**Hand-over after the customer visit: tabletop steam autoclave**

The customer supplies teaching and testing laboratories. They sterilise glassware, metal tools, rubber and bottled liquids, and have no room or budget for a floor-standing machine. They want an electrically heated steam autoclave for the bench, loaded from above and worked by one person. We expect to sell 2,000 a year at a middle price.

- **Load:** their round basket, 250 mm across and 225 mm high, weighing up to 5 kg when full, kept out of the water. Chamber at least 16 litres.
- **Cycle:** 125 °C or 140 °C, held for up to 45 minutes. An empty chamber should reach 140 °C within 30 minutes. Up to eight cycles a day.
- **Safety:** no pressure may build unless the lid is fully shut, and the lid must not open under pressure. Released steam must not reach the hands. EN 61010-1 and the pressure-equipment rules apply.
- **Reading:** staff want to see temperature and pressure, and afterwards the highest pressure reached.
- **Connections:** 230 V from a 10 A socket, through their hot-appliance cords (IEC 60320 C15). Exhaust goes into a hose of 10 mm bore. Their test gauge has a G1/4 male thread and must fit without an adapter.
- **Size and mass:** at most 500 mm wide, 350 mm deep and 700 mm high, without cord and hose. Aim for 10 kg dry, because one person carries it, sometimes with water and ware inside.
- **Upkeep:** wiped clean. Laboratory staff change the lid's seal without tools.

We have presses, laser cutting, folding, welding, lathes, mills and plastics moulding in house. Our usual suppliers do spinning, forging, investment and die casting, rubber, springs, extrusions, powder coating, printed films and electrical parts.

---

**What the steam asks for**

1. **Pressures.** Saturated steam is at 1.3 bar gauge at 125 °C and 2.6 bar at 140 °C. I set the working range at 1.4 to 2.7 bar, the safety valve at 3.8 bar and the vessel's rating at 4.1 bar.

2. **Chamber.** The basket needs 250 mm and some steam space, so the bore is 260 mm. The tray's top stands 40 mm above the floor, over water 27 mm deep (1.3 L). The lowest fitting under the lid, the thermometer's bulb, is 270 mm above the tray. Volume: π/4 × 2.6² × about 3.4 dm mean height = 18 L.

3. **Wall.** The pot is 316L, 2 mm thick. Hoop stress at 4.1 bar is 0.41 × 131 / 2 = 27 MPa, so the wall is easy. The floor and the mouth decide the design.

**Holding down a lid with 18 kN under it**

4. **Closure.** At 2.7 bar the lid is pushed up with 0.27 × π × 145² = 17.8 kN, and at 4.1 bar with 27 kN.
   - Six swing bolts would carry 4.5 kN each, but eight cycles a day mean 96 nuts to tighten or loosen.
   - A lid that seats from inside must pass its own mouth. With a 250 mm basket that makes a large oval chamber.
   - A bayonet with six lugs closes in 30° and has no loose pieces. I choose that.

5. **Rim ring.** Each lug carries 3 kN about 10 mm outside the wall. Lugs folded from the 2 mm wall would see 2,970 × 10 / (62 × 2² / 6), roughly 700 MPa. A separate 316L ring with lugs 8 mm high is therefore butt-welded to the pot. The offset load still tries to roll the ring; I estimate 0.12 mm of lug lift at 2.7 bar, to be tested.

6. **Lid.** It is drawn from 4 mm 316L, and its lugs are folded in from the skirt, so no weld in the lid carries the closing load. In 3 mm sheet, bending in a lug would be 2,970 N × 5.6 mm over a section 81 × 3 mm, about 140 MPa. At 4.1 bar it would be about 210 MPa, above the 180 MPa yield I assume for annealed sheet, and a proof test at 1.43 times the rating would bring about 300 MPa, above the 270 MPa at which the whole section yields. The fourth millimetre lies on the outside, because the rim ring leaves only 0.6 mm inside the skirt. With the arm then 6.1 mm, bending is 2,970 × 6.1 / (81 × 4² / 6) = 84 MPa at 2.7 bar, or about 180 in the proof test. That is just the assumed yield, so the lugs must be measured for lasting bend afterwards, and their folds, only 2.25 mm in inside radius, looked over for cracks. A pin in the skirt lets the lid on in one place only and stops the opening turn.

7. **Gasket.** A silicone lip ring lets pressure do the sealing. Its solid heel, about 10 mm wide, bridges the 7 mm gaps between the lugs.

**A flat floor that the heater holds up**

8. **Heater.** An element in the water would collect scale and be in the way of wiping, so heat comes through the floor. A bare flat floor 2 mm thick would see 0.75 × 0.27 × 99² / 2² = 496 MPa, and would have to be 5.5 mm thick to stay near 100 MPa at 4.1 bar. Instead a 10 mm cast aluminium plate, with the element cast in, hangs on twelve M6 studs at 92 mm radius and one in the middle, all 25 mm long so that the middle one also takes the earth lead. It heats the floor and backs it. As a plain disc 8 mm thick it would see 67 MPa at 4.1 bar and 96 MPa in the proof test, against about 85 MPa yield as cast. At 10 mm it sees 1.24 × 0.41 × 92² / 10² = 43 MPa, and 61 MPa in the proof test. Its holes raise that locally: at the middle hole it is still about double, above yield, so the plate must be thickened round that hole and worked out again before release, then checked there for cracks after the test.

9. **Power.** 1,300 W draws 5.7 A. Heating 1.3 L of water, and all 12.3 kg counted as steel, by 120 K takes (5.5 + 6.2) × 120 / 1.3 = 1,080 s, or 18 minutes before losses.

**No pressure without a locked lid**

10. **One bolt for both rules.** A solenoid lock needs a sensor and a supply, and the pot stays hot after it is unplugged. I use a sliding bolt moved 6 mm by a cam.
    - Locked, its finger stands behind a rim lug. If the lid is more than about 1.5° short of home, the finger meets the lug and the lever cannot be shut.
    - Unlocked, its hook covers the vent's float, so the vent stays open.
    - Under pressure the raised float blocks the hook, so the bolt cannot be drawn.

11. **Lever.** It is pushed in 2.5 mm and turned 120°. A spring (3.4 N/mm) seats a cross pin in a pocket at each end. The spring's end coil, rubbing dry on its washer, brakes the turn.

**Ways out for the steam**

12. **Control valve.** A spring-loaded plunger closes a 5 mm seat. The cap screws down 1.8 mm and raises the spring force from 2.8 to 5.3 N: 1.4 to 2.7 bar.

13. **Safety valve.** A separate spring gives 7.4 N on another 5 mm seat, or 3.8 bar. The heater can make 1,300 / 2,130 = 0.6 g/s of steam, which needs little over 1 mm²; the passage round the stem is 12.6 mm².

14. **Cock.** A screwed cone opens in two turns and lets air and steam into the hose.

15. **Hands.** Walls inside the upper handles turn vent and safety steam toward the lid's middle. Handles are PBT-GF30 on stainless brackets, because the metal reaches 140 °C. Loaded, the machine puts (12.3 + 1.3 + 5) × 9.81 / 2 = 91 N on each lower handle.

**Making 2,000 a year**

- **Pot and lid:** deep drawn, with generous radii. The pot takes three draws and an anneal.
- **Rim ring:** laser cut from 10 mm plate, then turned on its seat and bearing faces.
- **Brackets, tray, cam, bolt:** laser cut and folded where needed; inside bends of one thickness, holes clear of them.
- **Handles, base, knobs:** injection moulded, with even walls and draft.
- **Gasket, base seal, detent block:** compression moulded.
- **Valves, cock, shafts:** turned, with thread reliefs; seat and guide bored in one chucking.
- **Heater plate:** gravity die cast round the element, then faced.
- **Panel:** film cut on a steel-rule die.

**Bought:** heating element, gauge with drag pointer, thermometer, 60-minute timer, thermostat, overheat switch, C16 inlet, fuse, lamp, bonded seals, studs, inserts, fasteners. Gauge and cock screw into G1/4 sockets, so the test gauge fits in the gauge's place.

**Assembly**

1. Weld ring, studs and brackets to the pot, and key pin and brackets to the lid; polish.
2. Bolt on the heater plate; fit thermostat and overheat switch.
3. Equip the base, and connect its leads while it stands beside the upturned pot.
4. Screw on the base; add knobs and lower handles.
5. Fit valves and sockets to the lid, then lock, upper handles, the lock's lever, cock, instruments and gasket.
6. Put in the tray, close the lid, test pressure, leaks and earthing, and calibrate.

**Check against the brief**

| Target | Verdict |
|---|---|
| 16 L | met, about 18 L |
| Basket, clear of water | met: 5 mm all round, 45 mm above, tray 11 mm over the water |
| 125 and 140 °C | to be tested; the control valve's end settings lie only 0.1 bar above the steam's pressures |
| 140 °C in 30 minutes | to be tested; 18 before losses |
| 45 minutes | timer met: it runs 60, wound again once the pot is hot; whether the water lasts is to be tested: at full power 1.3 L boils away in 36 minutes, so the thermostat must hold the heater back |
| 10 A socket, C15 cord | met, 5.7 A, C16 inlet |
| No pressure unlocked, no opening under pressure | blocked by geometry; the slight pressure left with the vent open, and the pressure at which the float drops, to be tested |
| Steam away from hands | **missed at the control valve**, which blows to front and back under its hand-set cap; its outlets must be enclosed and piped into the exhaust hose. To be worked out: an enclosure that lets the cap turn, the pipe's way to the hose, and how to stop the open cock from pushing steam back past the plunger and out under the cap. Vent and safety valve to be tested |
| Temperature, pressure, peak | met: thermometer to 160 °C, gauge and drag pointer to 4 bar, against 140 °C, 2.7 bar and a safety valve set at 3.8 |
| Exhaust into 10 mm hose | met for the cock, **missed for the control valve**; it, the vent and the safety valve blow into the room; may the last two stay so, as a kinked hose could choke them? The customer must say |
| G1/4 test gauge | met |
| 500 × 350 × 700 mm | met, 438 × 298 × 610 |
| 10 kg dry | **missed, 12.3 kg** |
| Bottled liquids | not shown: the float frees the lid near 100 °C, when sealed bottles can still be hotter and burst; a lock that follows the load's temperature, or a safe cooling time, is to be worked out |
| Carrying with 5 kg of ware | bracket at 24 MPa; inserts, welds and the pot's wall at the brackets to be tested |
| Seal change without tools | met: no fastener, and the soft ring bends 5 mm inward to pass the lugs by hand |
| Wiped clean | to be tested, above all round the lid's fittings |
| Eight cycles a day | to be tested |
| EN 61010-1, pressure rules | to be tested, with a proof test first |
| Middle price | not costed |

**Trade-offs, not all settled**

- The rim ring and the lid cost most of the excess mass. I will not thin them, because the lid's lugs have little in hand. Will the customer accept 12.3 kg? Until they answer, the miss stays open.
- Gasket drag makes the lid stiff to turn, an estimated 90 to 100 N on one upper handle, while the other hand holds the pot by a lower one. If staff can't manage that in trials, the gasket's squeeze must come down.
- The lever's brake depends on dry friction, so its spring must never be greased.

**Valve outlets and heater plate not yet changed**

The model that follows still has the control valve's open outlets, and a heater plate not yet thickened round its middle hole. Its release waits for the outlets' enclosure and pipe and for the thicker plate.

design.py (build123d, millimetres) builds the pieces and their assembly, and ends with product, the parts list, where each made piece names the folder of its shop programs. Its other words: bodies: what moves as one, the first standing still; joins: how the copies of a body hold; joints: a tree, each at 0 in the pose drawn; after: joints that move first; holds_by: the pair that keeps a setting, or hand, or load; loose: taken away before the rest moves; stops: copies that meet at the end of a range; followers: pushed along until they touch; springs: their two ends; order: each copy with the way it comes from, and how far; show: about six seconds of the product at work; comes_out: pulls right out; along: threaded on before the wire is fixed; pushed: stays until it is moved on; in_place: wound, tied or threaded where it sits; carries: the load of its use; yearly: how many are made in a year; spec: the ratings, loads, sizes and flows of such a product; turn: leaves its place by turning; harnesses: wires and cables with their ends, holds and runs, cut to length; fills: oil, gas, sand, potting or vacuum in a vessel, not drawn. Part 1 of 3:

FILE: design.py
"""Tabletop steam autoclave, 18 L, 125/140 C: a drawn pot with a bayonet lid, on a moulded heating base."""
from functools import cache
from math import asin, cos, degrees, radians, sin, sqrt, tan

from build123d import *


CUT = Mode.SUBTRACT
WALL, DRAFT = 3, 0.6  # mouldings
TAPER = tan(radians(DRAFT))
POINT = tan(radians(31))  # a drill's point: height over radius

# Pot and lid. Their heights, and those of the handles, count from 3 under the upper face of the lid's lugs.
RIM_Z, FLOOR_Z = 393.5, 78
POT_R, POT_T = 132, 2  # thicknesses
POT_FLAT, POT_DISH, POT_CORNER = 99, 20, 18  # the heater plate backs the flat of the floor and hangs on studs at its edge; a cone carries on to the wall
CORNER_Z = FLOOR_Z + (POT_R - POT_FLAT) * tan(radians(POT_DISH)) + POT_CORNER * tan(radians(45 - POT_DISH / 2))
LID_R, LID_T, LID_TOP, LID_FLAT, CROWN_R, SHOULDER_R, SKIRT = 148, 3, 39.5, 22, 800, 26, 5.5
LID_OUT = 1  # the lid's sheet is 4 thick: LID_T of it lies inside the lines given here, and this much outside them
LUGS, LUG_R, LUG_ANGLE, LUG_TOP, LUG_FOOT, LID_TURN = 6, 139, 31.8, 73, 86, 30
CROWN_Z = LID_TOP - CROWN_R
SHOULDER = (LID_R - SHOULDER_R, CROWN_Z + sqrt((CROWN_R - SHOULDER_R) ** 2 - (LID_R - SHOULDER_R - LID_FLAT) ** 2))
FLANGE_R, POT_LUG_R, POT_LUG_ANGLE, RING_H, RING_NECK = 138, 144.4, 26, 8, 1.5  # the rim ring's lugs carry 18 kN at 2.7 bar, and centre the lid's skirt
FLANGE_Z, POT_TOP = LID_T + RING_H, LID_T - RING_NECK
RING = [(2 * POT_R, POT_TOP), (2 * POT_R + 1, LID_T), (2 * POT_LUG_R - 3.2, LID_T), (2 * POT_LUG_R, LID_T + 1.6), (2 * POT_LUG_R, FLANGE_Z - 1), (2 * POT_LUG_R - 2, FLANGE_Z)]
KEY_LUG, KEY_CUT, KEY_D, KEY_L = 210, 4, 4, 8  # a pin in the skirt stops the opening turn at one shortened lug, and lets the lid on in that place only
KEY_ANGLE, BAYONET_Z = KEY_LUG - POT_LUG_ANGLE / 2 + KEY_CUT - LID_TURN - degrees(asin(KEY_D / 2 / (LID_R - KEY_L))), LID_T + RING_H / 2
LIP_R, HEEL_R, LIP_SQUEEZE, TOP_SQUEEZE, HEEL_SQUEEZE = 131, 134, 0.6, 0.9, 0.1  # gasket

# Lid ports: G1/4 (ISO 228) through a flat seat, drawn tight on the steel ring of a bonded seal by a nut inside
G14, G14_PITCH, G14_CORE, G14_RELIEF, PORT_D = 13.16, 1.337, 11.8, 11.3, 13.5
SEAL_D, SEAL_LIP, SEAL_BORE, SEAL_T, SEAL_SQUEEZE, NUT_H, NUT_AF = 20, 16, 13.7, 1.5, 0.3, 6, 19
PORT_R, PORT_Z, SEAT_R = 60, 39.3, 12.5
VENT_X, VENT_Y, VENT_Z, SAFETY_X, SAFETY_Z = 112, 29.5, 35.5, 108, 36.2  # small valves
SEATS = [(-PORT_R, 0, PORT_Z), (PORT_R, 0, PORT_Z), (0, -PORT_R, PORT_Z), (VENT_X, VENT_Y, VENT_Z), (-SAFETY_X, 0, SAFETY_Z)]
PORTS = [(x, y, z + LID_OUT) for x, y, z in (*SEATS, (0, 0, LID_TOP))]
STUD_L, RELIEF_L = 11.5, 2.2

# Turned pieces are lists of (diameter, height).
STUD = [(G14_RELIEF, -STUD_L), (G14, 0.9 - STUD_L), (G14, -RELIEF_L), (G14_RELIEF, -RELIEF_L), (G14_RELIEF, 0)]
HEX_AF, HEX_D = 17, 19.6
SOCKET_H, SOCKET_FLANGE, SOCKET_DEPTH, SOCKET_THREAD, SOCKET_BORE = 21, 3, 12.5, 10, 5.5
SOCKET = [*STUD, (24, 0), (24, SOCKET_FLANGE), (HEX_D, SOCKET_FLANGE), (HEX_D, SOCKET_H - 0.8), (HEX_AF, SOCKET_H)]
NOSE_L, NOSE_SEAL = 14.5, 1.5  # gauge and cock are drawn tight on a flat seal on the socket's floor (EN 837-1)
NOSE = [(G14_RELIEF, -NOSE_L), *STUD]

# Release cock
COCK_COLLAR, COCK_SQUARE, COCK_TOP, COCK_AF, COCK_ANGLE = 5, 23, 30, 14, 74
COCK_INLET, COCK_SEAT, COCK_PORT, COCK_THREAD, COCK_BORE, COCK_TURNS = 4, 8, 12.5, (13.5, 22), 10, 2
GLAND_THREAD, GLAND_TAPPED, GLAND_H, GLAND_HOLE = (24.5, 28), 28.4, 7.5, 6.3
COCK_MOUTH = [(COCK_BORE, COCK_THREAD[1]), (COCK_BORE, COCK_TOP - 0.5), (COCK_BORE + 0.6, COCK_TOP)]
COCK = [*NOSE, (HEX_AF, 0), (HEX_D, 0.8), (HEX_D, COCK_COLLAR - 0.8), (HEX_AF, COCK_COLLAR), (16, COCK_COLLAR), (16, COCK_SQUARE), (12.6, COCK_SQUARE),
        (12.6, GLAND_THREAD[0]), (14, GLAND_THREAD[0]), (14, GLAND_THREAD[1] - 0.7), (12.6, GLAND_THREAD[1]), (12.6, COCK_TOP)]
COLLAR_Z, SPINDLE_RING, SPINDLE_TOP, KNURL_L = COCK_TOP - COCK_TURNS, 25.8, 41.5, 7
SPINDLE = [(COCK_INLET - 2, COCK_SEAT - 1), (5.5, COCK_SEAT + 0.75), (5.5, COCK_THREAD[0]), (6.8, COCK_THREAD[0]), (8, COCK_THREAD[0] + 0.6), (8, COCK_THREAD[1]), (6.5, COCK_THREAD[1]), (6.5, 23.6), (9.9, 23.6),
           (9.9, SPINDLE_RING - 1), (7.5, SPINDLE_RING - 1), (7.5, SPINDLE_RING + 1), (9.9, SPINDLE_RING + 1), (9.9, COLLAR_Z), (6, COLLAR_Z), (6, SPINDLE_TOP - 0.5), (5, SPINDLE_TOP)]
GLAND = [(HEX_AF, 24), (HEX_D, 24.8), (HEX_D, 23.2 + GLAND_H), (HEX_AF, 24 + GLAND_H)]
SPIGOT_D, SPIGOT_L, NOZZLE_BORE, NOZZLE_L = 8, 2.5, 5, 24  # barbs for a hose of 10 bore
NOZZLE = [(SPIGOT_D - 0.1, 0.2 - SPIGOT_L), (SPIGOT_D - 0.1, 0), (14, 0), (14, 3), (10, 5),
          *(p for z in (6, 12, 18) for p in ((10, z), (11.5, z + 0.9))), (9.5, NOZZLE_L)]

# Control valve
SEAT_D, SEAT_Z, GUIDE_D, OUTLET_D, OUTLET_Z = 5, 4.5, 8, 3, 7.5
CAP_PITCH, CAP_THREAD, CAP_RING, CAP_COLLAR, STOP_R, STOP_Z, STOP_SCREW_Z = 2, (29, 40), 18.75, 21, 8.8, 16.5, 25.2
CAP_RIM, CAP_SKIRT, CAP_HOLLOW, CAP_CEILING, CAP_TOP, CAP_LINES = 15.5, 29.5, 24.8, 46.5, 57, (38, 47)
STOP_PIN_D, NECK_AF, NECK_D, NECK_Z = 3, 14, 16.2, (4.5, 14.5)
CAP_GAP = 2 * degrees(asin(STOP_PIN_D / STOP_R))  # the angle that pin and screw take up
CONTROL = [*STUD, (26, 0), (26, 3), (24.3, NECK_Z[0]), (NECK_D, NECK_Z[0]), (NECK_D, NECK_Z[1]), (NECK_AF, NECK_Z[1]), (NECK_AF, STOP_Z),
           (24.3, STOP_Z), (24.3, CAP_RING - 1), (22, CAP_RING - 1), (22, CAP_RING + 1), (24.3, CAP_RING + 1),
           (24.3, CAP_COLLAR), (14, CAP_COLLAR), (14, 26), (11.4, 26), (11.4, CAP_THREAD[0]), (14, CAP_THREAD[0]), (14, CAP_THREAD[1] - 1.3), (11.4, CAP_THREAD[1])]
CAP = [(CAP_SKIRT - 1, CAP_RIM), (CAP_SKIRT, CAP_RIM + 0.5), (CAP_SKIRT, 30.5), (23, 34),
       *(p for z in CAP_LINES for p in ((23, z - 0.25), (22.5, z - 0.25), (22.5, z + 0.25), (23, z + 0.25))), (23, 54), (17, CAP_TOP)]
CAP_TAPPED, CAP_STEP, ADJUSTER_D = CAP_THREAD[1] + 3, 23.2, 10  # the adjuster in the top bears on the spring, and is set on a rig
CAP_BORE = [(CAP_HOLLOW + 1, CAP_RIM), (CAP_HOLLOW, CAP_RIM + 0.9), (CAP_HOLLOW, CAP_STEP), (22, CAP_STEP), (22, CAP_THREAD[0]), (14, CAP_THREAD[0]), (14, CAP_TAPPED),
            (14 - CAP_PITCH, CAP_TAPPED), (14 - CAP_PITCH, CAP_CEILING), (ADJUSTER_D, CAP_CEILING), (ADJUSTER_D, CAP_TOP)]
PLUNGER_Z, PLUNGER_LIFT = 34.5, 3.5
PLUNGER = [(SEAT_D - 3, SEAT_Z - 1.5), (6.4, SEAT_Z + 0.7), (6.4, 14), (7.8, 14.7), (7.8, PLUNGER_Z), (5, PLUNGER_Z), (5, CAP_CEILING - PLUNGER_LIFT - 0.5), (4, CAP_CEILING - PLUNGER_LIFT)]

# Safety valve: a cone on a sharp seat; a nut on its stem sets the spring on a rig
VALVE_TOP, VALVE_TAIL, VALVE_BORE, VALVE_FLOOR, VALVE_INLET, VALVE_GUIDE, VALVE_HOLE, FLANGE_D = 3.2, -21, 5, -15, -13.5, 3.1, 3.5, 22
VENT = [*STUD, (FLANGE_D, 0), (FLANGE_D, VALVE_TOP - 0.8), (NUT_AF, VALVE_TOP)]
VALVE = [(9, VALVE_TAIL), (10, VALVE_TAIL + 0.5), (10, -STUD_L), *VENT]
POPPET_TOP, POPPET_LIFT, POPPET_THREAD = 7, 2.5, (-39, -30)
POPPET = [(2.4, POPPET_THREAD[0]), (3, POPPET_THREAD[0] + 0.3), (3, VALVE_TOP - 1), (VALVE_BORE + 3, VALVE_TOP + 1.5), (VALVE_BORE + 3, POPPET_TOP)]

# Vent: steam passes the float's flats until it lifts the float onto its O-ring; it drops again under 0.01 bar
VENT_BORE, VENT_SLOT, FLOAT_D, FLOAT_AF, FLOAT_HEAD, FLOAT_LIFT, FLOAT_RING = 7, (6, 2), 6.8, 3.6, 9.5, 3, (4, 2.5)
FLOAT_TOP, FLOAT_SEAL = VALVE_TOP + 2, -STUD_L - FLOAT_LIFT - 0.9
FLOAT_GROOVE = FLOAT_SEAL - FLOAT_RING[1] / 2, FLOAT_SEAL + FLOAT_RING[1] / 2
FLOAT_FLATS = FLOAT_GROOVE[1] + 0.8, VALVE_TOP
FLOAT = [(FLOAT_D - 1, FLOAT_GROOVE[0] - 2), (FLOAT_D, FLOAT_GROOVE[0] - 1.5), (FLOAT_D, FLOAT_GROOVE[0]), (FLOAT_RING[0], FLOAT_GROOVE[0]), (FLOAT_RING[0], FLOAT_GROOVE[1]),
         (FLOAT_D, FLOAT_GROOVE[1]), (FLOAT_D, VALVE_TOP), (FLOAT_HEAD, VALVE_TOP), (FLOAT_HEAD, FLOAT_TOP)]

# Springs of stainless wire (G = 70 GPa): wire, outside, active coils, free and fitted length; drawn as tubes
CONTROL_SPRING = (0.7, 7, 6, 14, CAP_CEILING - PLUNGER_Z)  # 2.8 to 5.3 N on the seat: 1.4 to 2.7 bar
POPPET_SPRING = (0.6, 5.5, 7, 17.4, 12)  # 7.4 N on the seat: 3.8 bar
LOCK_SPRING = (1, 9, 5, 16.5, 12)  # it seats the cross pin; its end coil rubs dry on the washer and brakes the lever
POPPET_WASHER = VALVE_TAIL - POPPET_SPRING[4] - 0.5

# Handles
HANDLE_HALF, HANDLE_X, LEFT_X, NOSE_X, HOOD_Z, GRIP_Z, GRIP_UNDER, GRIP_BULGE = 46, 205.5, 218, 97, -9, -11, -34, 6
HOOD = [(85, 56.2), (105, 55.5), (128, 54), (147, 49.5), (160, 42), (173, 35), (190, 31.5), (205, 31.5), (222, 28.5)]  # radius, height
GRIP_SIDE = [(169, GRIP_UNDER), (157, -38.5), (129, -61.5), (110, -61.5)]
GRIP_RIB = [(178, GRIP_UNDER + 4), (165, -39), (144, -62), (133, -64), (110, -64)]
LID_GAP, HOOK_R, HOOK_Z, STOP_RIB = 2 + LID_OUT, 143, -1.5 - LID_OUT, (144, 181, 4)
SHEET, INSERT_D, INSERT_L, BOSS_D = 2, 6, 8, 11.5  # brackets and their screws
RIB_Y, BAFFLE_X, BAFFLE_GAP, GUARD_X = 19.5, 130, 0.8 + LID_OUT, 175  # walls that turn the valves' steam out at the nose, and keep fingers off the hot bracket
LID_BRACKET = dict(half=30, web=12.5, tip=-7, arc=148.8, end=189, screws=[(172, -9), (172, 9)])
POT_BRACKET = dict(half=24, web=-29.5, tip=GRIP_Z - WALL, arc=POT_R, end=GUARD_X - 3, screws=[(163, -10), (163, 10)])

# Lock, drawn about its shaft with z toward the front
LOCK_X, LOCK_TURN, LOCK_PUSH, SHAFT_D, SHAFT_FLAT, SHAFT_HOLE, SHAFT_ENDS = 162, 120, 2.5, 6, 2, 6.2, (-37, 55.5)
CHEEK = LID_BRACKET["half"]
LEVER_Z, LEVER_T, LEVER_HUB, LEVER_L, LEVER_W, LEVER_ANGLE = 49.5, 8, 6.5, 18.5, 8.5, -68
BLOCK_FACE, BLOCK_BOSS, BLOCK_SCREW, CROSS_PIN_Z, CROSS_PIN_D = 42, 45.5, (20, 1.5), CHEEK + LOCK_PUSH + 1, 2
CAM_D, CAM_T, CAM_THROW, CAM_ANGLE, CAM_PLAY = 17, 4, 3.6, 90 + LOCK_TURN / 2, 0.2
BOLT_T, BOLT_PLAY, CLIP_D, CLIP_T, WASHER_T = 8, 0.3, 5, 0.7, 1.6
BOLT_Z, CAM_Z, WASHER_Z = -CHEEK - BOLT_PLAY - BOLT_T, -CHEEK - 2 * BOLT_PLAY - CAM_T, SHEET - CHEEK + LOCK_SPRING[4]
SHAFT_CLIPS, GUIDE_CLIP, GUIDE_TAPPED = (CAM_Z - CLIP_T - 0.05, WASHER_Z + WASHER_T), BOLT_Z - BOLT_PLAY - CLIP_T, 10.5
SHAFT_FLATS = [(SHAFT_ENDS[0], CAM_Z + CAM_T), (LEVER_Z, SHAFT_ENDS[1])]
SHAFT = [(SHAFT_D - 0.8, SHAFT_ENDS[0]), (SHAFT_D, SHAFT_ENDS[0] + 0.4), *(p for z in SHAFT_CLIPS for p in ((SHAFT_D, z), (CLIP_D, z), (CLIP_D, z + CLIP_T + 0.05), (SHAFT_D, z + CLIP_T + 0.05))),
         (SHAFT_D, SHAFT_ENDS[1] - 0.4), (SHAFT_D - 0.8, SHAFT_ENDS[1])]
GUIDE = [(SHAFT_D - 0.8, GUIDE_CLIP - 1.7), (SHAFT_D, GUIDE_CLIP - 1.3), (SHAFT_D, GUIDE_CLIP), (CLIP_D, GUIDE_CLIP), (CLIP_D, GUIDE_CLIP + CLIP_T + 0.05), (SHAFT_D, GUIDE_CLIP + CLIP_T + 0.05),
         (SHAFT_D, CHEEK - SHEET - 0.2), (SHAFT_D - 0.4, CHEEK - SHEET)]

# The bolt, as radius and height on the lid. Its finger passes the skirt and stands behind a lug of the pot, which it can do only with the lid right home.
# Until then its hook covers the float, and the vent stays open
BOLT_TRAVEL = 2 * CAM_THROW * sin(radians(LOCK_TURN / 2)) - CAM_PLAY
FINGER_X, FINGER_Z, YOKE_X, YOKE_TOP, BOLT_BACK = 135.8, (5.5, 9), LOCK_X + CAM_THROW * cos(radians(CAM_ANGLE)) - CAM_D / 2, CAM_THROW + CAM_D / 2 + 0.5, 146.8
CATCH_X, CATCH_Z = VENT_X - FLOAT_HEAD / 2 - 0.8, VENT_Z + LID_OUT + SEAL_T + FLOAT_TOP + 0.6
BOLT = [(CATCH_X - 5, CATCH_Z), (CATCH_X, CATCH_Z), (CATCH_X, CATCH_Z + FLOAT_LIFT), (117.5, CATCH_Z + FLOAT_LIFT), (126, 40.5), (139, 29.5), (BOLT_BACK, 15),
        (BOLT_BACK, FINGER_Z[1]), (FINGER_X, FINGER_Z[1]), (FINGER_X, FINGER_Z[0]), (BOLT_BACK, FINGER_Z[0]), (BOLT_BACK, -5.5),
        (YOKE_X, -5.5), (YOKE_X, YOKE_TOP), (YOKE_X + CAM_D + CAM_PLAY, YOKE_TOP), (YOKE_X + CAM_D + CAM_PLAY, -5.5),
        (189.5, -5.5), (189.5, 8.5), (178, 8.5), (166, 20.5), (150, 32), (134, 43), (118, CATCH_Z + FLOAT_LIFT + 3.4), (CATCH_X - 5, CATCH_Z + FLOAT_LIFT + 3.4)]
SKIRT_WINDOW = CHEEK, BOLT_PLAY - BOLT_Z, FINGER_Z[0] - 0.2, FINGER_Z[1] + 0.2

# Base. Angles count from the front toward the right.
BASE_R, BASE_H, BASE_UNDER, BASE_DRAFT, FOOT_ANGLES, FOOT_R = 131, 90.5, 13, 1, (41, 73), 110
PANEL_R, PANEL_T, PANEL_W, PANEL_Z, CONTROL_Z, CONTROL_ANGLE, LAMP_HOLE, DIAL_HOLE = 130.8, 0.8, 111, (17, 52), 37, 18, 10, 13
MARKS, MARK_D = [(-10, 10), (-10, -10)], 1.5  # punched dots for the thermostat's two settings
TIMER_ANGLE, TIMER_Z, TIMER_DIAL, TIMER_FACE, TIMER_HOLE, TIMER_SCREWS, TIMER_SPOT = 58, 42, 62, -5.5, 8, 36, -1.2
INLET_Z, INLET_FACE, INLET_WINDOW, INLET_SCREWS = 33, -3, (27.5, 19.5), 40  # IEC 60320 C16
TIMER_KNOB, THERMOSTAT_KNOB = (43, 21, 12, 0, 15), (21.5, 18, 8, 22, -7.2)  # diameter, length, flutes, stem, end of the spindle
KNOB_HUB, CLIP_L, KNOB_GAP = 10.5, 7, (2, 1.2)  # hubs and clips
TIE_X, DRAIN_D, FUSE_ANGLE, FUSE_HOLE, FUSE_KEY = 80, 8, 150, 12.5, 2.5

# Heater, drawn down from the pot's floor
PLATE_R, PLATE_T, STUD_R, STUDS, STUD_HOLE, PILLAR_L = 100, 10, 92, 12, 7, 50
STUD_FLANGE, STUD_RELIEF = (7.5, 0.8), (10, 1.5)  # ISO 13918 PT M6, and room for it with its spatter
ELEMENT_R, ELEMENT_D, ELEMENT_Z, ELEMENT_GAP, ELEMENT_BEND, ELEMENT_END = 68, 8, -10, 24, 10, -28
THERMOSTAT_R, SWITCH_R, SWITCH_ANGLE, FOOT_SCREWS = 36, 36, 110, 28
BOSS_Z, RIDGE_Z, EARTH_Z = FLOOR_Z - PLATE_T - PILLAR_L, ELEMENT_Z - ELEMENT_D / 2 - 3.5, -PLATE_T - 5.9

# Tray
TRAY_D, TRAY_H, TRAY_T, LEG_R, LEG_W, LEGS, LEVEL_H, TRAY_HOLE = 250, 40, 1.5, 94, 24, 4, 27, 10
TRAY_RINGS = [(22, 6, 0), (44, 12, 15), (66, 4, 45), (112, 8, 22.5), (82, 8, 22.5)]  # radius, count, first angle
TRAY_TABS = [*((360 / LEGS * i, LEG_W, TRAY_H) for i in range(LEGS)), (45, LEG_W / 2, TRAY_H - LEVEL_H)]  # angle, width, length

# Instruments
GAUGE_Z, GAUGE_D, GAUGE_SWEEP, GAUGE_ZERO = 39, 63, 270, 225
THERMO_W, THERMO_DEEP, THERMO_Z, THERMO_V, THERMO_SCALE = 33.5, 20, (31, 174), (48, 160), (57.5, 144.5)


def polar(r, angle):
    return r * cos(radians(angle)), r * sin(radians(angle))


def revolved(profile):
    with BuildPart() as p:
        with BuildSketch(Plane.XZ):
            Polygon((0, profile[0][1]), *[(d / 2, z) for i, (d, z) in enumerate(profile) if d and (d, z) != profile[i - 1]], (0, profile[-1][1]), align=None)
        revolve(axis=Axis.Z)
    return p.part


def rod(d, z0, z1, slope=0.0):
    """A cylinder, or a cone of diameter d at z0 whose radius grows by slope on the way to z1."""
    return revolved([(d, z0), (d + 2 * slope * abs(z1 - z0), z1)])


def hexagon(af, z0, z1):
    with BuildPart() as p:
        with BuildSketch(Plane.XY.offset(z0)):
            RegularPolygon(af / 2, 6, major_radius=False)
        extrude(amount=z1 - z0)
    return p.part


def slab(x0, x1, y0, y1, z0, z1):
    return Solid.make_box(x1 - x0, y1 - y0, z1 - z0, Plane((x0, y0, z0)))


def across(points, y0, y1):
    """A side view (x, z), drawn out from y0 to y1."""
    return Solid.extrude(Face(Wire.make_polygon([(x, y0, z) for x, z in points])), (0, y1 - y0, 0))


def flatted(d, flat, z0, z1):
    with BuildPart() as p:
        add(rod(d, z0, z1))
        add(slab(-d, d, flat, d, z0, z1), mode=CUT)
    return p.part


def ring(outer, inner, z0, z1):
    with BuildPart() as p:
        add(rod(outer, z0, z1))
        add(rod(inner, z0, z1), mode=CUT)
    return p.part


# ---------------------------------------------------------------- vessel

def pot_form(inset, top):
    """All that lies within the pot's outside (inset 0) or inside, up to the height top."""
    floor, r = FLOOR_Z - RIM_Z + inset, POT_R - inset
    flat = POT_FLAT - inset * tan(radians(POT_DISH / 2))
    corner = (r, floor + (r - flat) * tan(radians(POT_DISH)))
    with BuildPart() as p:
        with BuildSketch(Plane.XZ) as s:
            Polygon((0, floor), (flat, floor), corner, (r, top), (0, top), align=None)
            fillet([s.vertices().sort_by_distance(at)[0] for at in ((flat, floor), corner)], POT_CORNER - inset)
        revolve(axis=Axis.Z)
    return p.part


def make_pot():
    with BuildPart() as p:
        add(pot_form(0, POT_TOP))
        add(pot_form(POT_T, POT_TOP), mode=CUT)
    return p.part


def ring_plan(reach):
    """The rim ring from above, with its lugs out to the radius reach."""
    with BuildSketch() as s:
        Circle(FLANGE_R)
        for middle in range(LID_TURN, 360, 360 // LUGS):
            Polygon((0, 0), polar(160, middle - POT_LUG_ANGLE / 2 + KEY_CUT * (middle == KEY_LUG)), polar(160, middle + POT_LUG_ANGLE / 2), align=None)
        Circle(reach, mode=Mode.INTERSECT)
        Circle(POT_R - POT_T, mode=CUT)
    return s.sketch


def make_rim_ring():
    """Its neck is butt-welded to the pot's wall; its top is the gasket's seat."""
    with BuildPart() as p:
        add(revolved(RING))
        extrude(ring_plan(LID_R), 2 * FLANGE_Z, mode=Mode.INTERSECT)
    return p.part


def dome(inset, bottom):
    """The lid's crown, shoulder and skirt as a solid, inset from the lines given for them."""
    r, top = LID_R - inset, LID_TOP - inset
    knuckle = Vector(SHOULDER) + (Vector(SHOULDER) - Vector(LID_FLAT, CROWN_Z)).normalized() * (SHOULDER_R - inset)
    with BuildPart() as p:
        with BuildSketch(Plane.XZ):
            with BuildLine():
                Polyline((LID_FLAT, top), (0, top), (0, bottom), (r, bottom), (r, SHOULDER[1]))
                RadiusArc((r, SHOULDER[1]), knuckle, inset - SHOULDER_R)
                RadiusArc(knuckle, (LID_FLAT, top), inset - CROWN_R)
            make_face()
        revolve(axis=Axis.Z)
    return p.part.rotate(Axis.Z, 2 * LID_TURN)


def lid_form(inset, bottom):
    with BuildPart() as p:
        add(dome(inset, bottom))
        for x, y, z in SEATS:  # embossed flat under each seal
            with Locations((x, y, z - inset)):
                add(rod(2 * (SEAT_R - inset * tan(radians(22.5))), 0, -7, 1))
    return p.part


key_at = Rot(0, 0, KEY_ANGLE) * Pos(LID_R, 0, BAYONET_Z) * Rot(0, -90, 0)


def lid_holes():
    return [*(Pos(*at) * rod(PORT_D, -1.5 * LID_T, LID_T) for at in PORTS), key_at * rod(KEY_D, -1 - LID_OUT, LID_T + 1), slab(FINGER_X, LID_R, *SKIRT_WINDOW)]


def make_drawn_lid():
    """The lid before its lugs are folded in."""
    with BuildPart() as p:
        add(lid_form(-LID_OUT, -SKIRT))
        add(lid_form(LID_T, -SKIRT - 1), mode=CUT)
        add(lid_holes(), mode=CUT)
    return p.part


def dented(inset):
    """The lid's outside or inside, with the skirt pushed in at each lug."""
    run, low = (LUG_FOOT - LUG_TOP) / 2 / SKIRT, -2 * SKIRT
    half = LUG_TOP / 2 + inset * (sqrt(1 + run**2) - run)
    foot = half + run * (inset - low)
    with BuildPart() as dent:
        with BuildSketch(Plane.YZ.offset(120)) as s:
            Polygon((-foot - run, low - 1), (foot + run, low - 1), (half, inset), (-half, inset), align=None)
            fillet(s.vertices().group_by(Axis.Y)[-1], 8 + inset)
        extrude(amount=40)
    with BuildPart() as p:
        add(lid_form(inset, low))
        with PolarLocations(0, LUGS, LID_TURN):
            add(dent.part, mode=CUT)
        folds = [e for e in p.edges() if low + 1 < (e @ 0.5).Z < inset + 0.1 and all(abs(Vector((e @ t).X, (e @ t).Y).length - LID_R + inset) < 0.01 for t in (0, 0.5, 1)) and e.geom_type != GeomType.LINE]
        fillet(folds, 1.75 * LID_T - inset)
    return p.part


def make_lid():
    with BuildPart() as p:
        add(dented(-LID_OUT))
        add(dented(LID_T), mode=CUT)
        with BuildSketch():  # the lugs are trimmed to pass between the pot's
            Circle(LUG_R)
            with PolarLocations(0, LUGS):
                Polygon((0, 0), polar(160, LUG_ANGLE / 2 - LID_TURN), polar(160, LID_TURN - LUG_ANGLE / 2), align=None)
            Circle(LID_R - LID_T - 0.1, mode=Mode.INTERSECT)
        extrude(amount=SKIRT, both=True, mode=CUT)
        split(bisect_by=Plane.XY.offset(-SKIRT))
        add(lid_holes(), mode=CUT)
    return p.part


def make_lid_gasket():
    """A lip ring, open toward the steam. Its solid heel stands over the rim ring, and is too thick to pass the gaps between the lugs."""
    arm, low, heel, lip = SHOULDER_R - LID_T + HEEL_SQUEEZE, FLANGE_Z - LIP_SQUEEZE, FLANGE_Z + 0.6, 2.4
    on = lambda r, angle: Vector(SHOULDER) + Vector(polar(r, angle))
    with BuildPart() as p:
        with BuildSketch(Plane.XZ) as s:
            with BuildLine():
                back, tip = on(arm, 38), on(arm + TOP_SQUEEZE, 56)
                roots = (HEEL_R + lip + 0.5, back.Y), (HEEL_R, heel + lip)
                Polyline(back, roots[0], on(arm + TOP_SQUEEZE, 53.5), tip, (HEEL_R, tip.Y - TOP_SQUEEZE), roots[1],
                         (LIP_R, low + lip), (LIP_R, low), (LIP_R + 0.2, low), (LIP_R + 0.9, heel), (POT_LUG_R - 1, heel), on(arm, 15))
                RadiusArc(on(arm, 15), back, -arm)
            make_face()
            fillet([s.vertices().sort_by_distance(root)[0] for root in roots], 1.5)
        revolve(axis=Axis.Z)
    return p.part


def tray_plan():
    with BuildSketch() as s:
        Circle(TRAY_D / 2)
        for r, count, start in TRAY_RINGS:
            with PolarLocations(r, count, start):
                Circle(TRAY_HOLE / 2, mode=CUT)
        for angle, width, _ in TRAY_TABS:
            with Locations(Rot(0, 0, angle) * Pos(LEG_R + 3 * TRAY_T, 0)):
                Rectangle(TRAY_H + 3 * TRAY_T, width + 4 * TRAY_T, align=(Align.MAX, Align.CENTER), mode=CUT)
    return s.sketch


def make_tray():
    """Perforated, on four lanced legs; a short tab ends at the water level for 1.3 L."""
    t, root = TRAY_T, LEG_R + 3 * TRAY_T
    with BuildPart() as p:
        extrude(tray_plan(), -t)
        for angle, width, length in TRAY_TABS:
            with BuildSketch(Plane.XZ.rotated((0, 0, angle)).offset(-width / 2)) as s:
                Polygon((root, 0), (LEG_R, 0), (LEG_R, -length), (LEG_R + t, -length), (LEG_R + t, -t), (root, -t), align=None)
                fillet(s.vertices().sort_by_distance((LEG_R, 0))[0], 2 * t)
                fillet(s.vertices().sort_by_distance((LEG_R + t, -t))[0], t)
            extrude(amount=width)
    return p.part


# ---------------------------------------------------------------- handles

def channel(half, web, tip, arc, end, screws):
    """A U of sheet whose end follows the vessel; the outside of its web lies at the height web."""
    way = 1 if tip > web else -1
    with BuildPart() as p:
        with BuildSketch(Plane.YZ.offset(sqrt(arc**2 - (half - 2 * SHEET) ** 2))):
            for inset, mode in ((0, Mode.ADD), (SHEET, CUT)):
                with Locations((0, web + way * (inset + 30))):
                    RectangleRounded(2 * (half - inset), 60, 2 * SHEET - inset, mode=mode)
        extrude(amount=100)
        add(slab(0, end, -half, half, min(web, tip), max(web, tip)), mode=Mode.INTERSECT)
        Cylinder(arc, 100, mode=CUT)
        with Locations(*screws):
            Cylinder(2.75, 100, mode=CUT)
    return p.part


def make_pot_bracket():
    return channel(**POT_BRACKET)


def make_lid_bracket():
    with BuildPart() as p:
        add(channel(**LID_BRACKET))
        with Locations((LOCK_X, 0, 0)):
            Cylinder(SHAFT_HOLE / 2, 3 * CHEEK, rotation=(90, 0, 0), mode=CUT)
        for y, d in ((-CHEEK, 3.4), (CHEEK, SHAFT_HOLE)):  # for the block's screw and the guide pin
            with Locations((LOCK_X + BLOCK_SCREW[0], y, BLOCK_SCREW[1])):
                Cylinder(d / 2, 3 * SHEET, rotation=(90, 0, 0), mode=CUT)
    return p.part


def handle_plan(start, end, bulge, inset, z0, z1, full):
    """A handle seen from above, drafted from its full size at the height full."""
    with BuildPart() as p:
        for z in (z0, z1):
            less = inset + (z - full) * TAPER
            half, tip = HANDLE_HALF - less, end - less
            with BuildSketch(Plane.XY.offset(z)) as s:
                with BuildLine():
                    Polyline((tip, half), (start + less, half), (start + less, -half), (tip, -half))
                    ThreePointArc((tip, -half), (tip + bulge, 0), (tip, half))
                make_face()
                fillet(s.vertices().filter_by(lambda v: v.X > tip - 1), 6.5 - less)
        loft(ruled=True)
    return p.part


@cache
def hood(inset):
    """The upper handle as a solid, inset from its outside; inset, it is open below and at the nose."""
    with BuildPart() as top:
        with BuildSketch(Plane.XZ):
            with BuildLine():
                line = Edge.make_spline([Vector(q) for q in HOOD])
                crest = Spline([line @ (i / 12) + (line % (i / 12)).rotate(Axis.Z, -90) * inset for i in range(13)])
                Polyline(crest @ 1, ((crest @ 1).X, -30), ((crest @ 0).X, -30), crest @ 0)
            make_face()
        revolve(axis=Axis.Z, revolution_arc=80)
    with BuildPart() as p:
        add(handle_plan(NOSE_X - 3 * inset, HANDLE_X, 9, inset, HOOD_Z - inset, 60, HOOD_Z))
        add(top.part.rotate(Axis.Z, -40), mode=Mode.INTERSECT)
        crown = p.faces().sort_by(Axis.Z)[-2:].sort_by(SortBy.AREA)[-1]
        fillet([e for e in crown.edges() if (e @ 0.5).X > NOSE_X + 2], 4.5 - inset)
        with Locations((193, HANDLE_HALF + 6), (193, -HANDLE_HALF - 6)):  # thumb scoops
            add(revolved([(16 + inset, 15 - inset), (20 + 2 * inset, 17 - inset / 2), (21 + 2 * inset, 40)]), mode=CUT)
        with Locations((HANDLE_X + 12, 0)):  # notch in the end
            add(rod(15 + 2 * inset, -15, 40, 2 * TAPER), mode=CUT)
    return p.part


def lid_room(hook):
    """What an upper handle leaves free for the lid."""
    with BuildPart() as p:
        add(dome(-LID_GAP, SHOULDER[1] - 1))
        edge = 2 * (LID_R + LID_GAP)
        add(revolved([(2 * HOOK_R + 0.4, -15), (2 * HOOK_R, HOOK_Z), (edge - 4, HOOK_Z), (edge, HOOK_Z + 3), (edge, SHOULDER[1] - 1)] if hook else [(edge + 0.6, -15), (edge, SHOULDER[1] - 1)]))
        add(across([(80, 20), (102.5, 20), (102, 45), (80, 45)], -60, 60))
    return p.part


def boss(face, roof):
    """A boss for an M5 heat-set insert, hanging from the roof down to face."""
    with BuildPart() as p:
        add(rod(BOSS_D, face, roof + 3 * WALL, TAPER))
        add([rod(INSERT_D, face, face + INSERT_L), rod(INSERT_D - 0.2, face + INSERT_L, roof, -2 * TAPER)], mode=CUT)
    return p.part


def rib(x0, x1, y, thick, z0, z1):
    with BuildPart() as p:
        with BuildSketch(Plane.XY.offset(z0)):
            with Locations(((x0 + x1) / 2, y)):
                Rectangle(x1 - x0, thick)
        extrude(amount=z1 - z0, taper=-DRAFT)
    return p.part


def upper_handle(over_lock):
    web = LID_BRACKET["web"]
    with BuildPart() as baffle:
        add(rib(BAFFLE_X - 0.8, BAFFLE_X + 0.8, 0, 2 * HANDLE_HALF, 25, 60))
        add(dome(-BAFFLE_GAP, 0), mode=CUT)
        if over_lock:  # the bolt passes
            add(rib(BAFFLE_X - 5, BAFFLE_X + 5, -BOLT_Z - BOLT_T / 2, BOLT_T + 1.4, 0, 60).mirror(Plane.XY.offset(30)), mode=CUT)
        add(hood(WALL / 2), mode=Mode.INTERSECT)
    with BuildPart() as inside:  # ribs and bosses
        for y in (-RIB_Y, RIB_Y):
            add(rib(BAFFLE_X + 0.5, 220, y, 1.6, web, 60))
        with Locations(*LID_BRACKET["screws"]):
            add(boss(web, 31))
        if not over_lock:
            with Locations((SAFETY_X, 0)):  # the poppet's stop
                add(rod(4, SAFETY_Z + LID_OUT + SEAL_T + POPPET_TOP + POPPET_LIFT, 60, TAPER))
        add(hood(WALL / 2), mode=Mode.INTERSECT)
    with BuildPart() as p:
        add(hood(0))
        add(hood(WALL), mode=CUT)
        add(inside.part)
        add(lid_room(not over_lock), mode=CUT)
        add(baffle.part)
    return p.part


LEFT_STEP = [(125, HOOD_Z - 5), (172.5, HOOD_Z - 5), (172.3, HOOD_Z + 2.2), (125, HOOD_Z + 2.2)]
LOCK_WINDOW = [(130, HOOD_Z - 5), (183.3, HOOD_Z - 5), (183, -2.2), (LOCK_X + 6, -2.2), (LOCK_X + 5.8, 2.4), (LOCK_X + 2.4, 5.8), (130, 5.8)]


def make_upper_handle():
    with BuildPart() as p:
        add(upper_handle(over_lock=False))
        add(across(LEFT_STEP, -60, 60), mode=CUT)
    return p.part


def make_lock_handle():
    with BuildPart() as p:
        add(upper_handle(over_lock=True))
        add(across(LOCK_WINDOW, -60, -40), mode=CUT)
    return p.part


@cache
def grip(end, inset):
    """A lower handle as a solid, before its underside is cut."""
    with BuildPart() as p:
        add(handle_plan(110 - 2 * inset, end, GRIP_BULGE, inset, -70, GRIP_Z - inset, GRIP_UNDER))
        fillet([e for e in p.edges().group_by(Axis.Z)[-1] if (e @ 0.5).X > 115], max(2 - inset, 0.8))
    return p.part


def below(line):
    return across([(240, -80), (240, line[0][1]), *line, (100, line[-1][1]), (100, -80)], -60, 60)


def pot_room():
    return rod(2 * POT_R + 0.8, 0, -80, TAPER)


def lower_handle(end):
    web = POT_BRACKET["web"] + SHEET
    with BuildPart() as inside:  # ribs and bosses
        for y in (-31, 31):
            add(rib(115, 240, y, 1.3, -66, GRIP_Z))
        add(below(GRIP_RIB), mode=CUT)
        add(rib(GUARD_X - 0.7, GUARD_X + 0.7, 0, 2 * HANDLE_HALF, GRIP_UNDER + 0.5, GRIP_Z))
        with Locations(*POT_BRACKET["screws"]):
            add(boss(web, GRIP_Z - WALL))
        add(grip(end, WALL / 2), mode=Mode.INTERSECT)
    with BuildPart() as p:
        add(grip(end, 0))
        add(grip(end, WALL), mode=CUT)
        add(below(GRIP_SIDE), mode=CUT)
        add(inside.part)
        add(pot_room(), mode=CUT)
    return p.part


def make_lower_handle():
    return lower_handle(LEFT_X)


def make_catch_handle():
    """The right lower handle: its rib stops the lid."""
    x0, x1, high = STOP_RIB
    with BuildPart() as p:
        add(lower_handle(HANDLE_X))
        with BuildSketch(Plane.XY.offset(GRIP_Z - 2.5)):
            with Locations(((x0 + x1) / 2, -BLOCK_FACE - 1.75)):
                Rectangle(x1 - x0, 3.6)
        extrude(amount=high + 2.5, taper=DRAFT)
    return p.part


# ---------------------------------------------------------------- lock

def make_lock_shaft():
    with BuildPart() as p:
        add(revolved(SHAFT))
        for a, b in SHAFT_FLATS:
            add(slab(-SHAFT_D, SHAFT_D, SHAFT_FLAT, SHAFT_D, a, b), mode=CUT)
        with Locations((0, 0, CROSS_PIN_Z)):
            Cylinder(CROSS_PIN_D / 2, 2 * SHAFT_D, rotation=(90, 0, 0), mode=CUT)
    return p.part


def make_lock_cam():
    with BuildPart() as p:
        with Locations(polar(CAM_THROW, CAM_ANGLE)):
            add(rod(CAM_D, 0, CAM_T))
        add(flatted(SHAFT_HOLE, SHAFT_FLAT + 0.1, 0, CAM_T), mode=CUT)
    return p.part


def make_lock_bolt():
    with BuildPart() as p:
        with BuildSketch():
            with Locations((-LOCK_X, 0)):
                Polygon(*BOLT, align=None)
            with Locations((BLOCK_SCREW[0] - BOLT_TRAVEL / 2, BLOCK_SCREW[1])):
                SlotCenterToCenter(BOLT_TRAVEL + BOLT_PLAY, SHAFT_D + BOLT_PLAY, mode=CUT)
        extrude(amount=BOLT_T, dir=(0, 0, 1))
    return p.part


def make_guide_pin():
    with BuildPart() as p:
        add(revolved(GUIDE))
        top = GUIDE[-1][1]
        add(revolved([(2.5, top - GUIDE_TAPPED - 2), (2.5, top - GUIDE_TAPPED), (3, top - GUIDE_TAPPED), (3, top)]), mode=CUT)
    return p.part


def make_lock_lever():
    side = LEVER_HUB - LEVER_W / 2
    with BuildPart() as p:
        with BuildSketch() as s:
            with Locations(Rot(0, 0, LEVER_ANGLE) * Pos(LEVER_L / 2 - 1, side - 0.2)):
                RectangleRounded(LEVER_L, LEVER_W, 2)
            Circle(LEVER_HUB)
        extrude(amount=LEVER_T, taper=1)
        fillet(p.edges().group_by(Axis.Z)[-1], 1)
        with BuildSketch():  # cored from behind
            with Locations(Rot(0, 0, LEVER_ANGLE) * Pos(10.5, side - 0.2)):
                RectangleRounded(9.5, LEVER_W - 4.5, 1)
        extrude(amount=LEVER_T - 2, taper=1, mode=CUT)
        add(flatted(SHAFT_D - 0.06, SHAFT_FLAT - 0.03, 0, SHAFT_ENDS[1] - LEVER_Z), mode=CUT)
    return p.part


def make_detent_block():
    """The cross pin rests in a pocket at each end of its turn, and swings in the shallow sector between."""
    x0, x1, z0, z1 = -15.3, BLOCK_SCREW[0] + 6, HOOD_Z, 8.5
    with BuildPart() as p:
        with BuildSketch(Plane.XY.offset(BLOCK_FACE)):
            with Locations(((x0 + x1) / 2, (z0 + z1) / 2)):
                RectangleRounded(x1 - x0, z1 - z0, 1)
        extrude(amount=CHEEK - BLOCK_FACE, taper=1)
        with BuildSketch(Plane.XY.offset(BLOCK_FACE)):
            Circle(5.5)
            with Locations((x0 / 2 + 0.1, 0)):
                Rectangle(-x0 - 0.2, 11)
        extrude(amount=BLOCK_BOSS - BLOCK_FACE, taper=1)
        with BuildSketch(Plane.XY.offset(CHEEK)):
            with PolarLocations(0, 2):
                Polygon((0, 0), *(polar(12, 90 - LOCK_TURN * i / 3) for i in range(4)), align=None)
            Circle(6.4, mode=Mode.INTERSECT)
        extrude(amount=LOCK_PUSH - 0.2, mode=CUT)
        with BuildSketch(Plane.XY.offset(CHEEK)):
            for angle in (90, 90 - LOCK_TURN):
                Rectangle(13, 2.2, rotation=angle)
        extrude(amount=LOCK_PUSH + 2, taper=DRAFT, mode=CUT)
        add(rod(SHAFT_HOLE + 0.1, BLOCK_BOSS, CHEEK, 0.01), mode=CUT)
        with Locations(BLOCK_SCREW):
            add(revolved([(3.6, CHEEK), (3.4, BLOCK_FACE - 3), (6.2, BLOCK_FACE - 3), (6.3, BLOCK_FACE)]), mode=CUT)
    return p.part


def make_spring(wire, outer, coils, free, fitted):
    return ring(outer, outer - 2 * wire, 0, fitted)


# ---------------------------------------------------------------- valves and fittings

def make_socket():
    floor = SOCKET_H - SOCKET_DEPTH
    with BuildPart() as p:
        add(revolved(SOCKET))
        add(rod(30, SOCKET_FLANGE, SOCKET_H).cut(hexagon(HEX_AF, 0, SOCKET_H)), mode=CUT)
        add(revolved([(SOCKET_BORE, -STUD_L), (SOCKET_BORE, floor), (G14_CORE, floor), (G14_CORE, SOCKET_H - SOCKET_THREAD), (G14, SOCKET_H - SOCKET_THREAD), (G14, SOCKET_H)]), mode=CUT)
    return p.part


def valve_blank(profile):
    with BuildPart() as p:
        add(revolved(profile))
        add(hexagon(NUT_AF, VALVE_TAIL, VALVE_TOP), mode=Mode.INTERSECT)
    return p.part


def make_valve_body():
    with BuildPart() as p:
        add(valve_blank(VALVE))
        add(revolved([(VALVE_GUIDE, VALVE_TAIL), (VALVE_GUIDE, VALVE_FLOOR - (VALVE_BORE - VALVE_GUIDE) / 2 * POINT), (VALVE_BORE, VALVE_FLOOR), (VALVE_BORE, VALVE_TOP)]), mode=CUT)
        with Locations((0, 0, VALVE_INLET)):
            Cylinder(VALVE_HOLE / 2, 12, rotation=(90, 0, 0), mode=CUT)
    return p.part


def make_vent_body():
    wide, deep = VENT_SLOT
    with BuildPart() as p:
        add(valve_blank(VENT))
        add([rod(VENT_BORE, -STUD_L, VALVE_TOP), slab(-wide / 2, wide / 2, -NUT_AF, NUT_AF, VALVE_TOP - deep, VALVE_TOP)], mode=CUT)
    return p.part


def make_float():
    with BuildPart() as p:
        add(revolved(FLOAT))
        with PolarLocations(FLOAT_AF / 2, 2, 90):
            add(slab(0, FLOAT_D, -FLOAT_D, FLOAT_D, *FLOAT_FLATS), mode=CUT)
    return p.part


def make_poppet():
    return revolved(POPPET)


def make_control_body():
    with BuildPart() as p:
        add(revolved(CONTROL))
        add(rod(20, *NECK_Z).cut(hexagon(NECK_AF, *NECK_Z)), mode=CUT)
        add(revolved([(SEAT_D, -STUD_L), (SEAT_D, SEAT_Z), (GUIDE_D, SEAT_Z + (GUIDE_D - SEAT_D) / 2 * POINT), (GUIDE_D, CAP_THREAD[1])]), mode=CUT)
        with Locations((0, 0, OUTLET_Z)):
            Cylinder(OUTLET_D / 2, 18, rotation=(90, 0, 0), mode=CUT)
        with Locations((0, STOP_R)):
            add(rod(STOP_PIN_D, STOP_Z, STOP_SCREW_Z), mode=CUT)
    return p.part


def make_plunger():
    return revolved(PLUNGER)


def make_control_cap():
    with BuildPart() as p:
        add(revolved(CAP))
        add(revolved(CAP_BORE), mode=CUT)
        with Locations(Pos(0, 0, STOP_SCREW_Z) * Rot(0, 90, 0)):
            add(rod(3, 0, CAP_SKIRT), mode=CUT)
    return p.part


def make_cock_body():
    low, high = COCK_THREAD
    with BuildPart() as p:
        add(revolved(COCK))
        add(rod(30, 0, COCK_COLLAR).cut(hexagon(HEX_AF, 0, COCK_COLLAR)), mode=CUT)
        with PolarLocations(COCK_AF / 2, 4):
            add(slab(0, 5, -8, 8, COCK_COLLAR, COCK_SQUARE), mode=CUT)
        add(revolved([(COCK_INLET, -NOSE_L), (COCK_INLET, COCK_SEAT), (7, COCK_SEAT + (7 - COCK_INLET) / 2 * POINT), (7, low), (8, low), (8, high), *COCK_MOUTH]), mode=CUT)
        with Locations(Pos(0, 0, COCK_PORT) * Rot(0, 90, 0)):
            add(revolved([(NOZZLE_BORE, 0), (NOZZLE_BORE, COCK_AF / 2 - SPIGOT_L - (SPIGOT_D - NOZZLE_BORE) / 2 * POINT), (SPIGOT_D, COCK_AF / 2 - SPIGOT_L), (SPIGOT_D, COCK_AF)]), mode=CUT)
    return p.part


def make_spindle():
    return revolved(SPINDLE)


def make_gland():
    z0, z1 = GLAND[0][1], GLAND[-1][1]
    with BuildPart() as p:
        add(revolved(GLAND))
        add(hexagon(HEX_AF, z0, z1), mode=Mode.INTERSECT)
        add(revolved([(14, z0), (14, GLAND_TAPPED), (13, GLAND_TAPPED), (13, COCK_TOP), (GLAND_HOLE, COCK_TOP), (GLAND_HOLE, z1)]), mode=CUT)
    return p.part


def make_nozzle():
    with BuildPart() as p:
        add(revolved(NOZZLE))
        add(rod(NOZZLE_BORE, -SPIGOT_L, NOZZLE_L), mode=CUT)
    return p.part


COCK_KNOB = [(25.8, 0), (26, 3), (27.8, 3), (28, 5.5), (36, 5.5), (41, 8), (40.7, 18), (34, 21)]


def make_cock_knob():
    ceiling, socket = SPINDLE_TOP - COCK_SQUARE, SPINDLE_TOP - COCK_SQUARE - KNURL_L
    with BuildPart() as p:
        add(revolved(COCK_KNOB))
        add(revolved([(35.6, 5.5), (35.2, ceiling - 2), (31.5, ceiling)]).cut(rod(28, 5.5, ceiling, TAPER)), mode=CUT)
        add(rod(21.4, 0, socket, -TAPER), mode=CUT)
        add(rod(21.4 - 2 * socket * TAPER, socket, ceiling, -TAPER).cut(rod(11, socket, ceiling, TAPER)), mode=CUT)
        add(rod(5.95, socket, ceiling), mode=CUT)
    return p.part


# ---------------------------------------------------------------- base

def base_radius(z):
    return BASE_R + z * tan(radians(BASE_DRAFT))


def on_wall(angle, z):
    """On the base's outside, with z square to the wall."""
    return Rot(0, 0, angle) * Pos(0, -base_radius(z), z) * Rot(90 + BASE_DRAFT, 0, 0)


def on_panel(angle):
    return Rot(0, 0, angle) * Pos(0, -PANEL_R - PANEL_T, CONTROL_Z) * Rot(90, 0, 0)


timer_at, inlet_at, lamp_at, dial_at = on_wall(TIMER_ANGLE, TIMER_Z), on_wall(180, INLET_Z), on_panel(CONTROL_ANGLE), on_panel(-CONTROL_ANGLE)
timer_screws = [timer_at * Pos(x, 0, TIMER_SPOT) for x in (-TIMER_SCREWS / 2, TIMER_SCREWS / 2)]
fuse_at = on_wall(FUSE_ANGLE, INLET_Z)
WALL_HOLES = [(dial_at, DIAL_HOLE), (lamp_at, LAMP_HOLE), (fuse_at * Pos(0, FUSE_HOLE / 2), FUSE_KEY), (fuse_at, FUSE_HOLE), (timer_at, TIMER_HOLE), *((at, 3.4) for at in timer_screws)]
STUD_AT = [polar(STUD_R, 360 / STUDS * (i + 0.5)) for i in range(STUDS)]
PILLAR_AT = STUD_AT[1::3]
NUT_AT = [*(at for at in STUD_AT if at not in PILLAR_AT), (0, 0)]


@cache
def tub(inset):
    """The base as a solid with its four feet, inset from its outside."""
    half = (FOOT_ANGLES[1] - FOOT_ANGLES[0]) / 2
    with BuildPart() as foot:
        with BuildSketch(Plane.XY.offset(inset)):
            near, far = FOOT_R * cos(radians(half)) + inset, 145
            wide = lambda x: x * tan(radians(half)) - inset / cos(radians(half))
            Polygon((near, -wide(near)), (far, -wide(far)), (far, wide(far)), (near, wide(near)), align=None)
        extrude(amount=BASE_UNDER, taper=-2 * BASE_DRAFT)
    with BuildPart() as p:
        add(rod(300, BASE_UNDER + inset, BASE_H + inset))
        middle = sum(FOOT_ANGLES) / 2
        with Locations(*(Rot(0, 0, a - 90) for a in (middle, -middle, 180 + middle, 180 - middle))):
            add(foot.part)
        add(rod(2 * (BASE_R - inset), 0, BASE_H + inset, tan(radians(BASE_DRAFT))), mode=Mode.INTERSECT)
        with Locations(inlet_at):  # the inlet's flat
            add(across([(-27 - inset, INLET_FACE - inset), (27 + inset, INLET_FACE - inset), (27 + inset, 5), (-27 - inset, 5)], -30, 17 + inset), mode=CUT)
    return p.part

def panel_patch(grow, r0, r1):
    """The panel's rounded outline, between two radii."""
    z0, z1 = PANEL_Z
    with BuildPart() as p:
        with BuildSketch(Plane.XZ.offset(100)):
            with Locations((0, (z0 + z1) / 2)):
                RectangleRounded(2 * PANEL_R * sin(PANEL_W / 2 / PANEL_R) + 2 * grow, z1 - z0 + 2 * grow, 3 + grow)
        extrude(amount=40)
        add(ring(2 * r1, 2 * r0, 0, BASE_H), mode=Mode.INTERSECT)
    return p.part


def timer_recess():
    with BuildPart() as p:
        with Locations(timer_at):
            add(rod(TIMER_DIAL, -10, 5))
        add(rod(2 * BASE_R - 0.6, 0, BASE_H, tan(radians(BASE_DRAFT))), mode=CUT)
    return p.part


def inlet_holes():
    with BuildPart() as p:
        with BuildSketch(Plane.XY.offset(INLET_FACE - WALL - 0.5)):
            RectangleRounded(*INLET_WINDOW, 1)
            with Locations((-INLET_SCREWS / 2, 0), (INLET_SCREWS / 2, 0)):
                Circle(1.7)
        extrude(amount=WALL + 1, taper=-2 * BASE_DRAFT)
    return p.part.moved(inlet_at)


def floor_holes():
    with BuildPart() as p:
        with BuildSketch(Plane.XY.offset(BASE_UNDER - 1)):  # vents and drains
            with PolarLocations(55, 16, 11.25):
                SlotOverall(30, 4)
            with Locations((TIE_X - 3.5, 0), (TIE_X + 3.5, 0)):  # for a cable tie
                Rectangle(2.5, 6)
        extrude(amount=WALL + 2, taper=1)
        with Locations(*PILLAR_AT):
            add(revolved([(14, BASE_UNDER - 1), (13.9, BOSS_Z - 4), (7.4, BOSS_Z - 4), (7.2, BOSS_Z + 1)]))
    return p.part


def moulded_base():
    with BuildPart() as pads:  # the timer's seats
        with Locations(timer_at):
            for x in (-TIMER_SCREWS / 2, TIMER_SCREWS / 2):
                add(Solid.extrude(Face(Wire.make_polygon([(x - 4.6, -45, TIMER_FACE), (x + 4.6, -45, TIMER_FACE), (x + 3.5, 8, TIMER_FACE), (x - 3.5, 8, TIMER_FACE)])), (0, 0, 5)))
        add(tub(WALL / 2), mode=Mode.INTERSECT)
    with BuildPart() as p:
        add(tub(0))
        add(tub(WALL), mode=CUT)
        add(pads.part)
        with Locations(*PILLAR_AT):
            add(rod(19, BOSS_Z, BASE_UNDER + 1, 0.02))
        add([floor_holes(), timer_recess(), inlet_holes(), panel_patch(0.3, PANEL_R, BASE_R + 5)], mode=CUT)
        with Locations(*timer_screws):  # flats under the screw heads
            add(rod(6, 0, -1.8, 1))
    return p.part


def make_base():
    with BuildPart() as p:
        add(moulded_base())
        add(rod(DRAIN_D, 0, BASE_UNDER + WALL), mode=CUT)
        add([at * rod(d, -6, 3) for at, d in WALL_HOLES], mode=CUT)
    return p.part


def make_panel():
    with BuildPart() as p:
        add(panel_patch(0, PANEL_R, PANEL_R + PANEL_T))
        add([at * rod(d + 1, -3, 3) for at, d in WALL_HOLES[:2]], mode=CUT)
        for x, y in MARKS:
            with Locations(Pos(0, 0, y) * on_panel(degrees(x / PANEL_R) - CONTROL_ANGLE)):
                add(rod(MARK_D, -3, 3), mode=CUT)
    return p.part
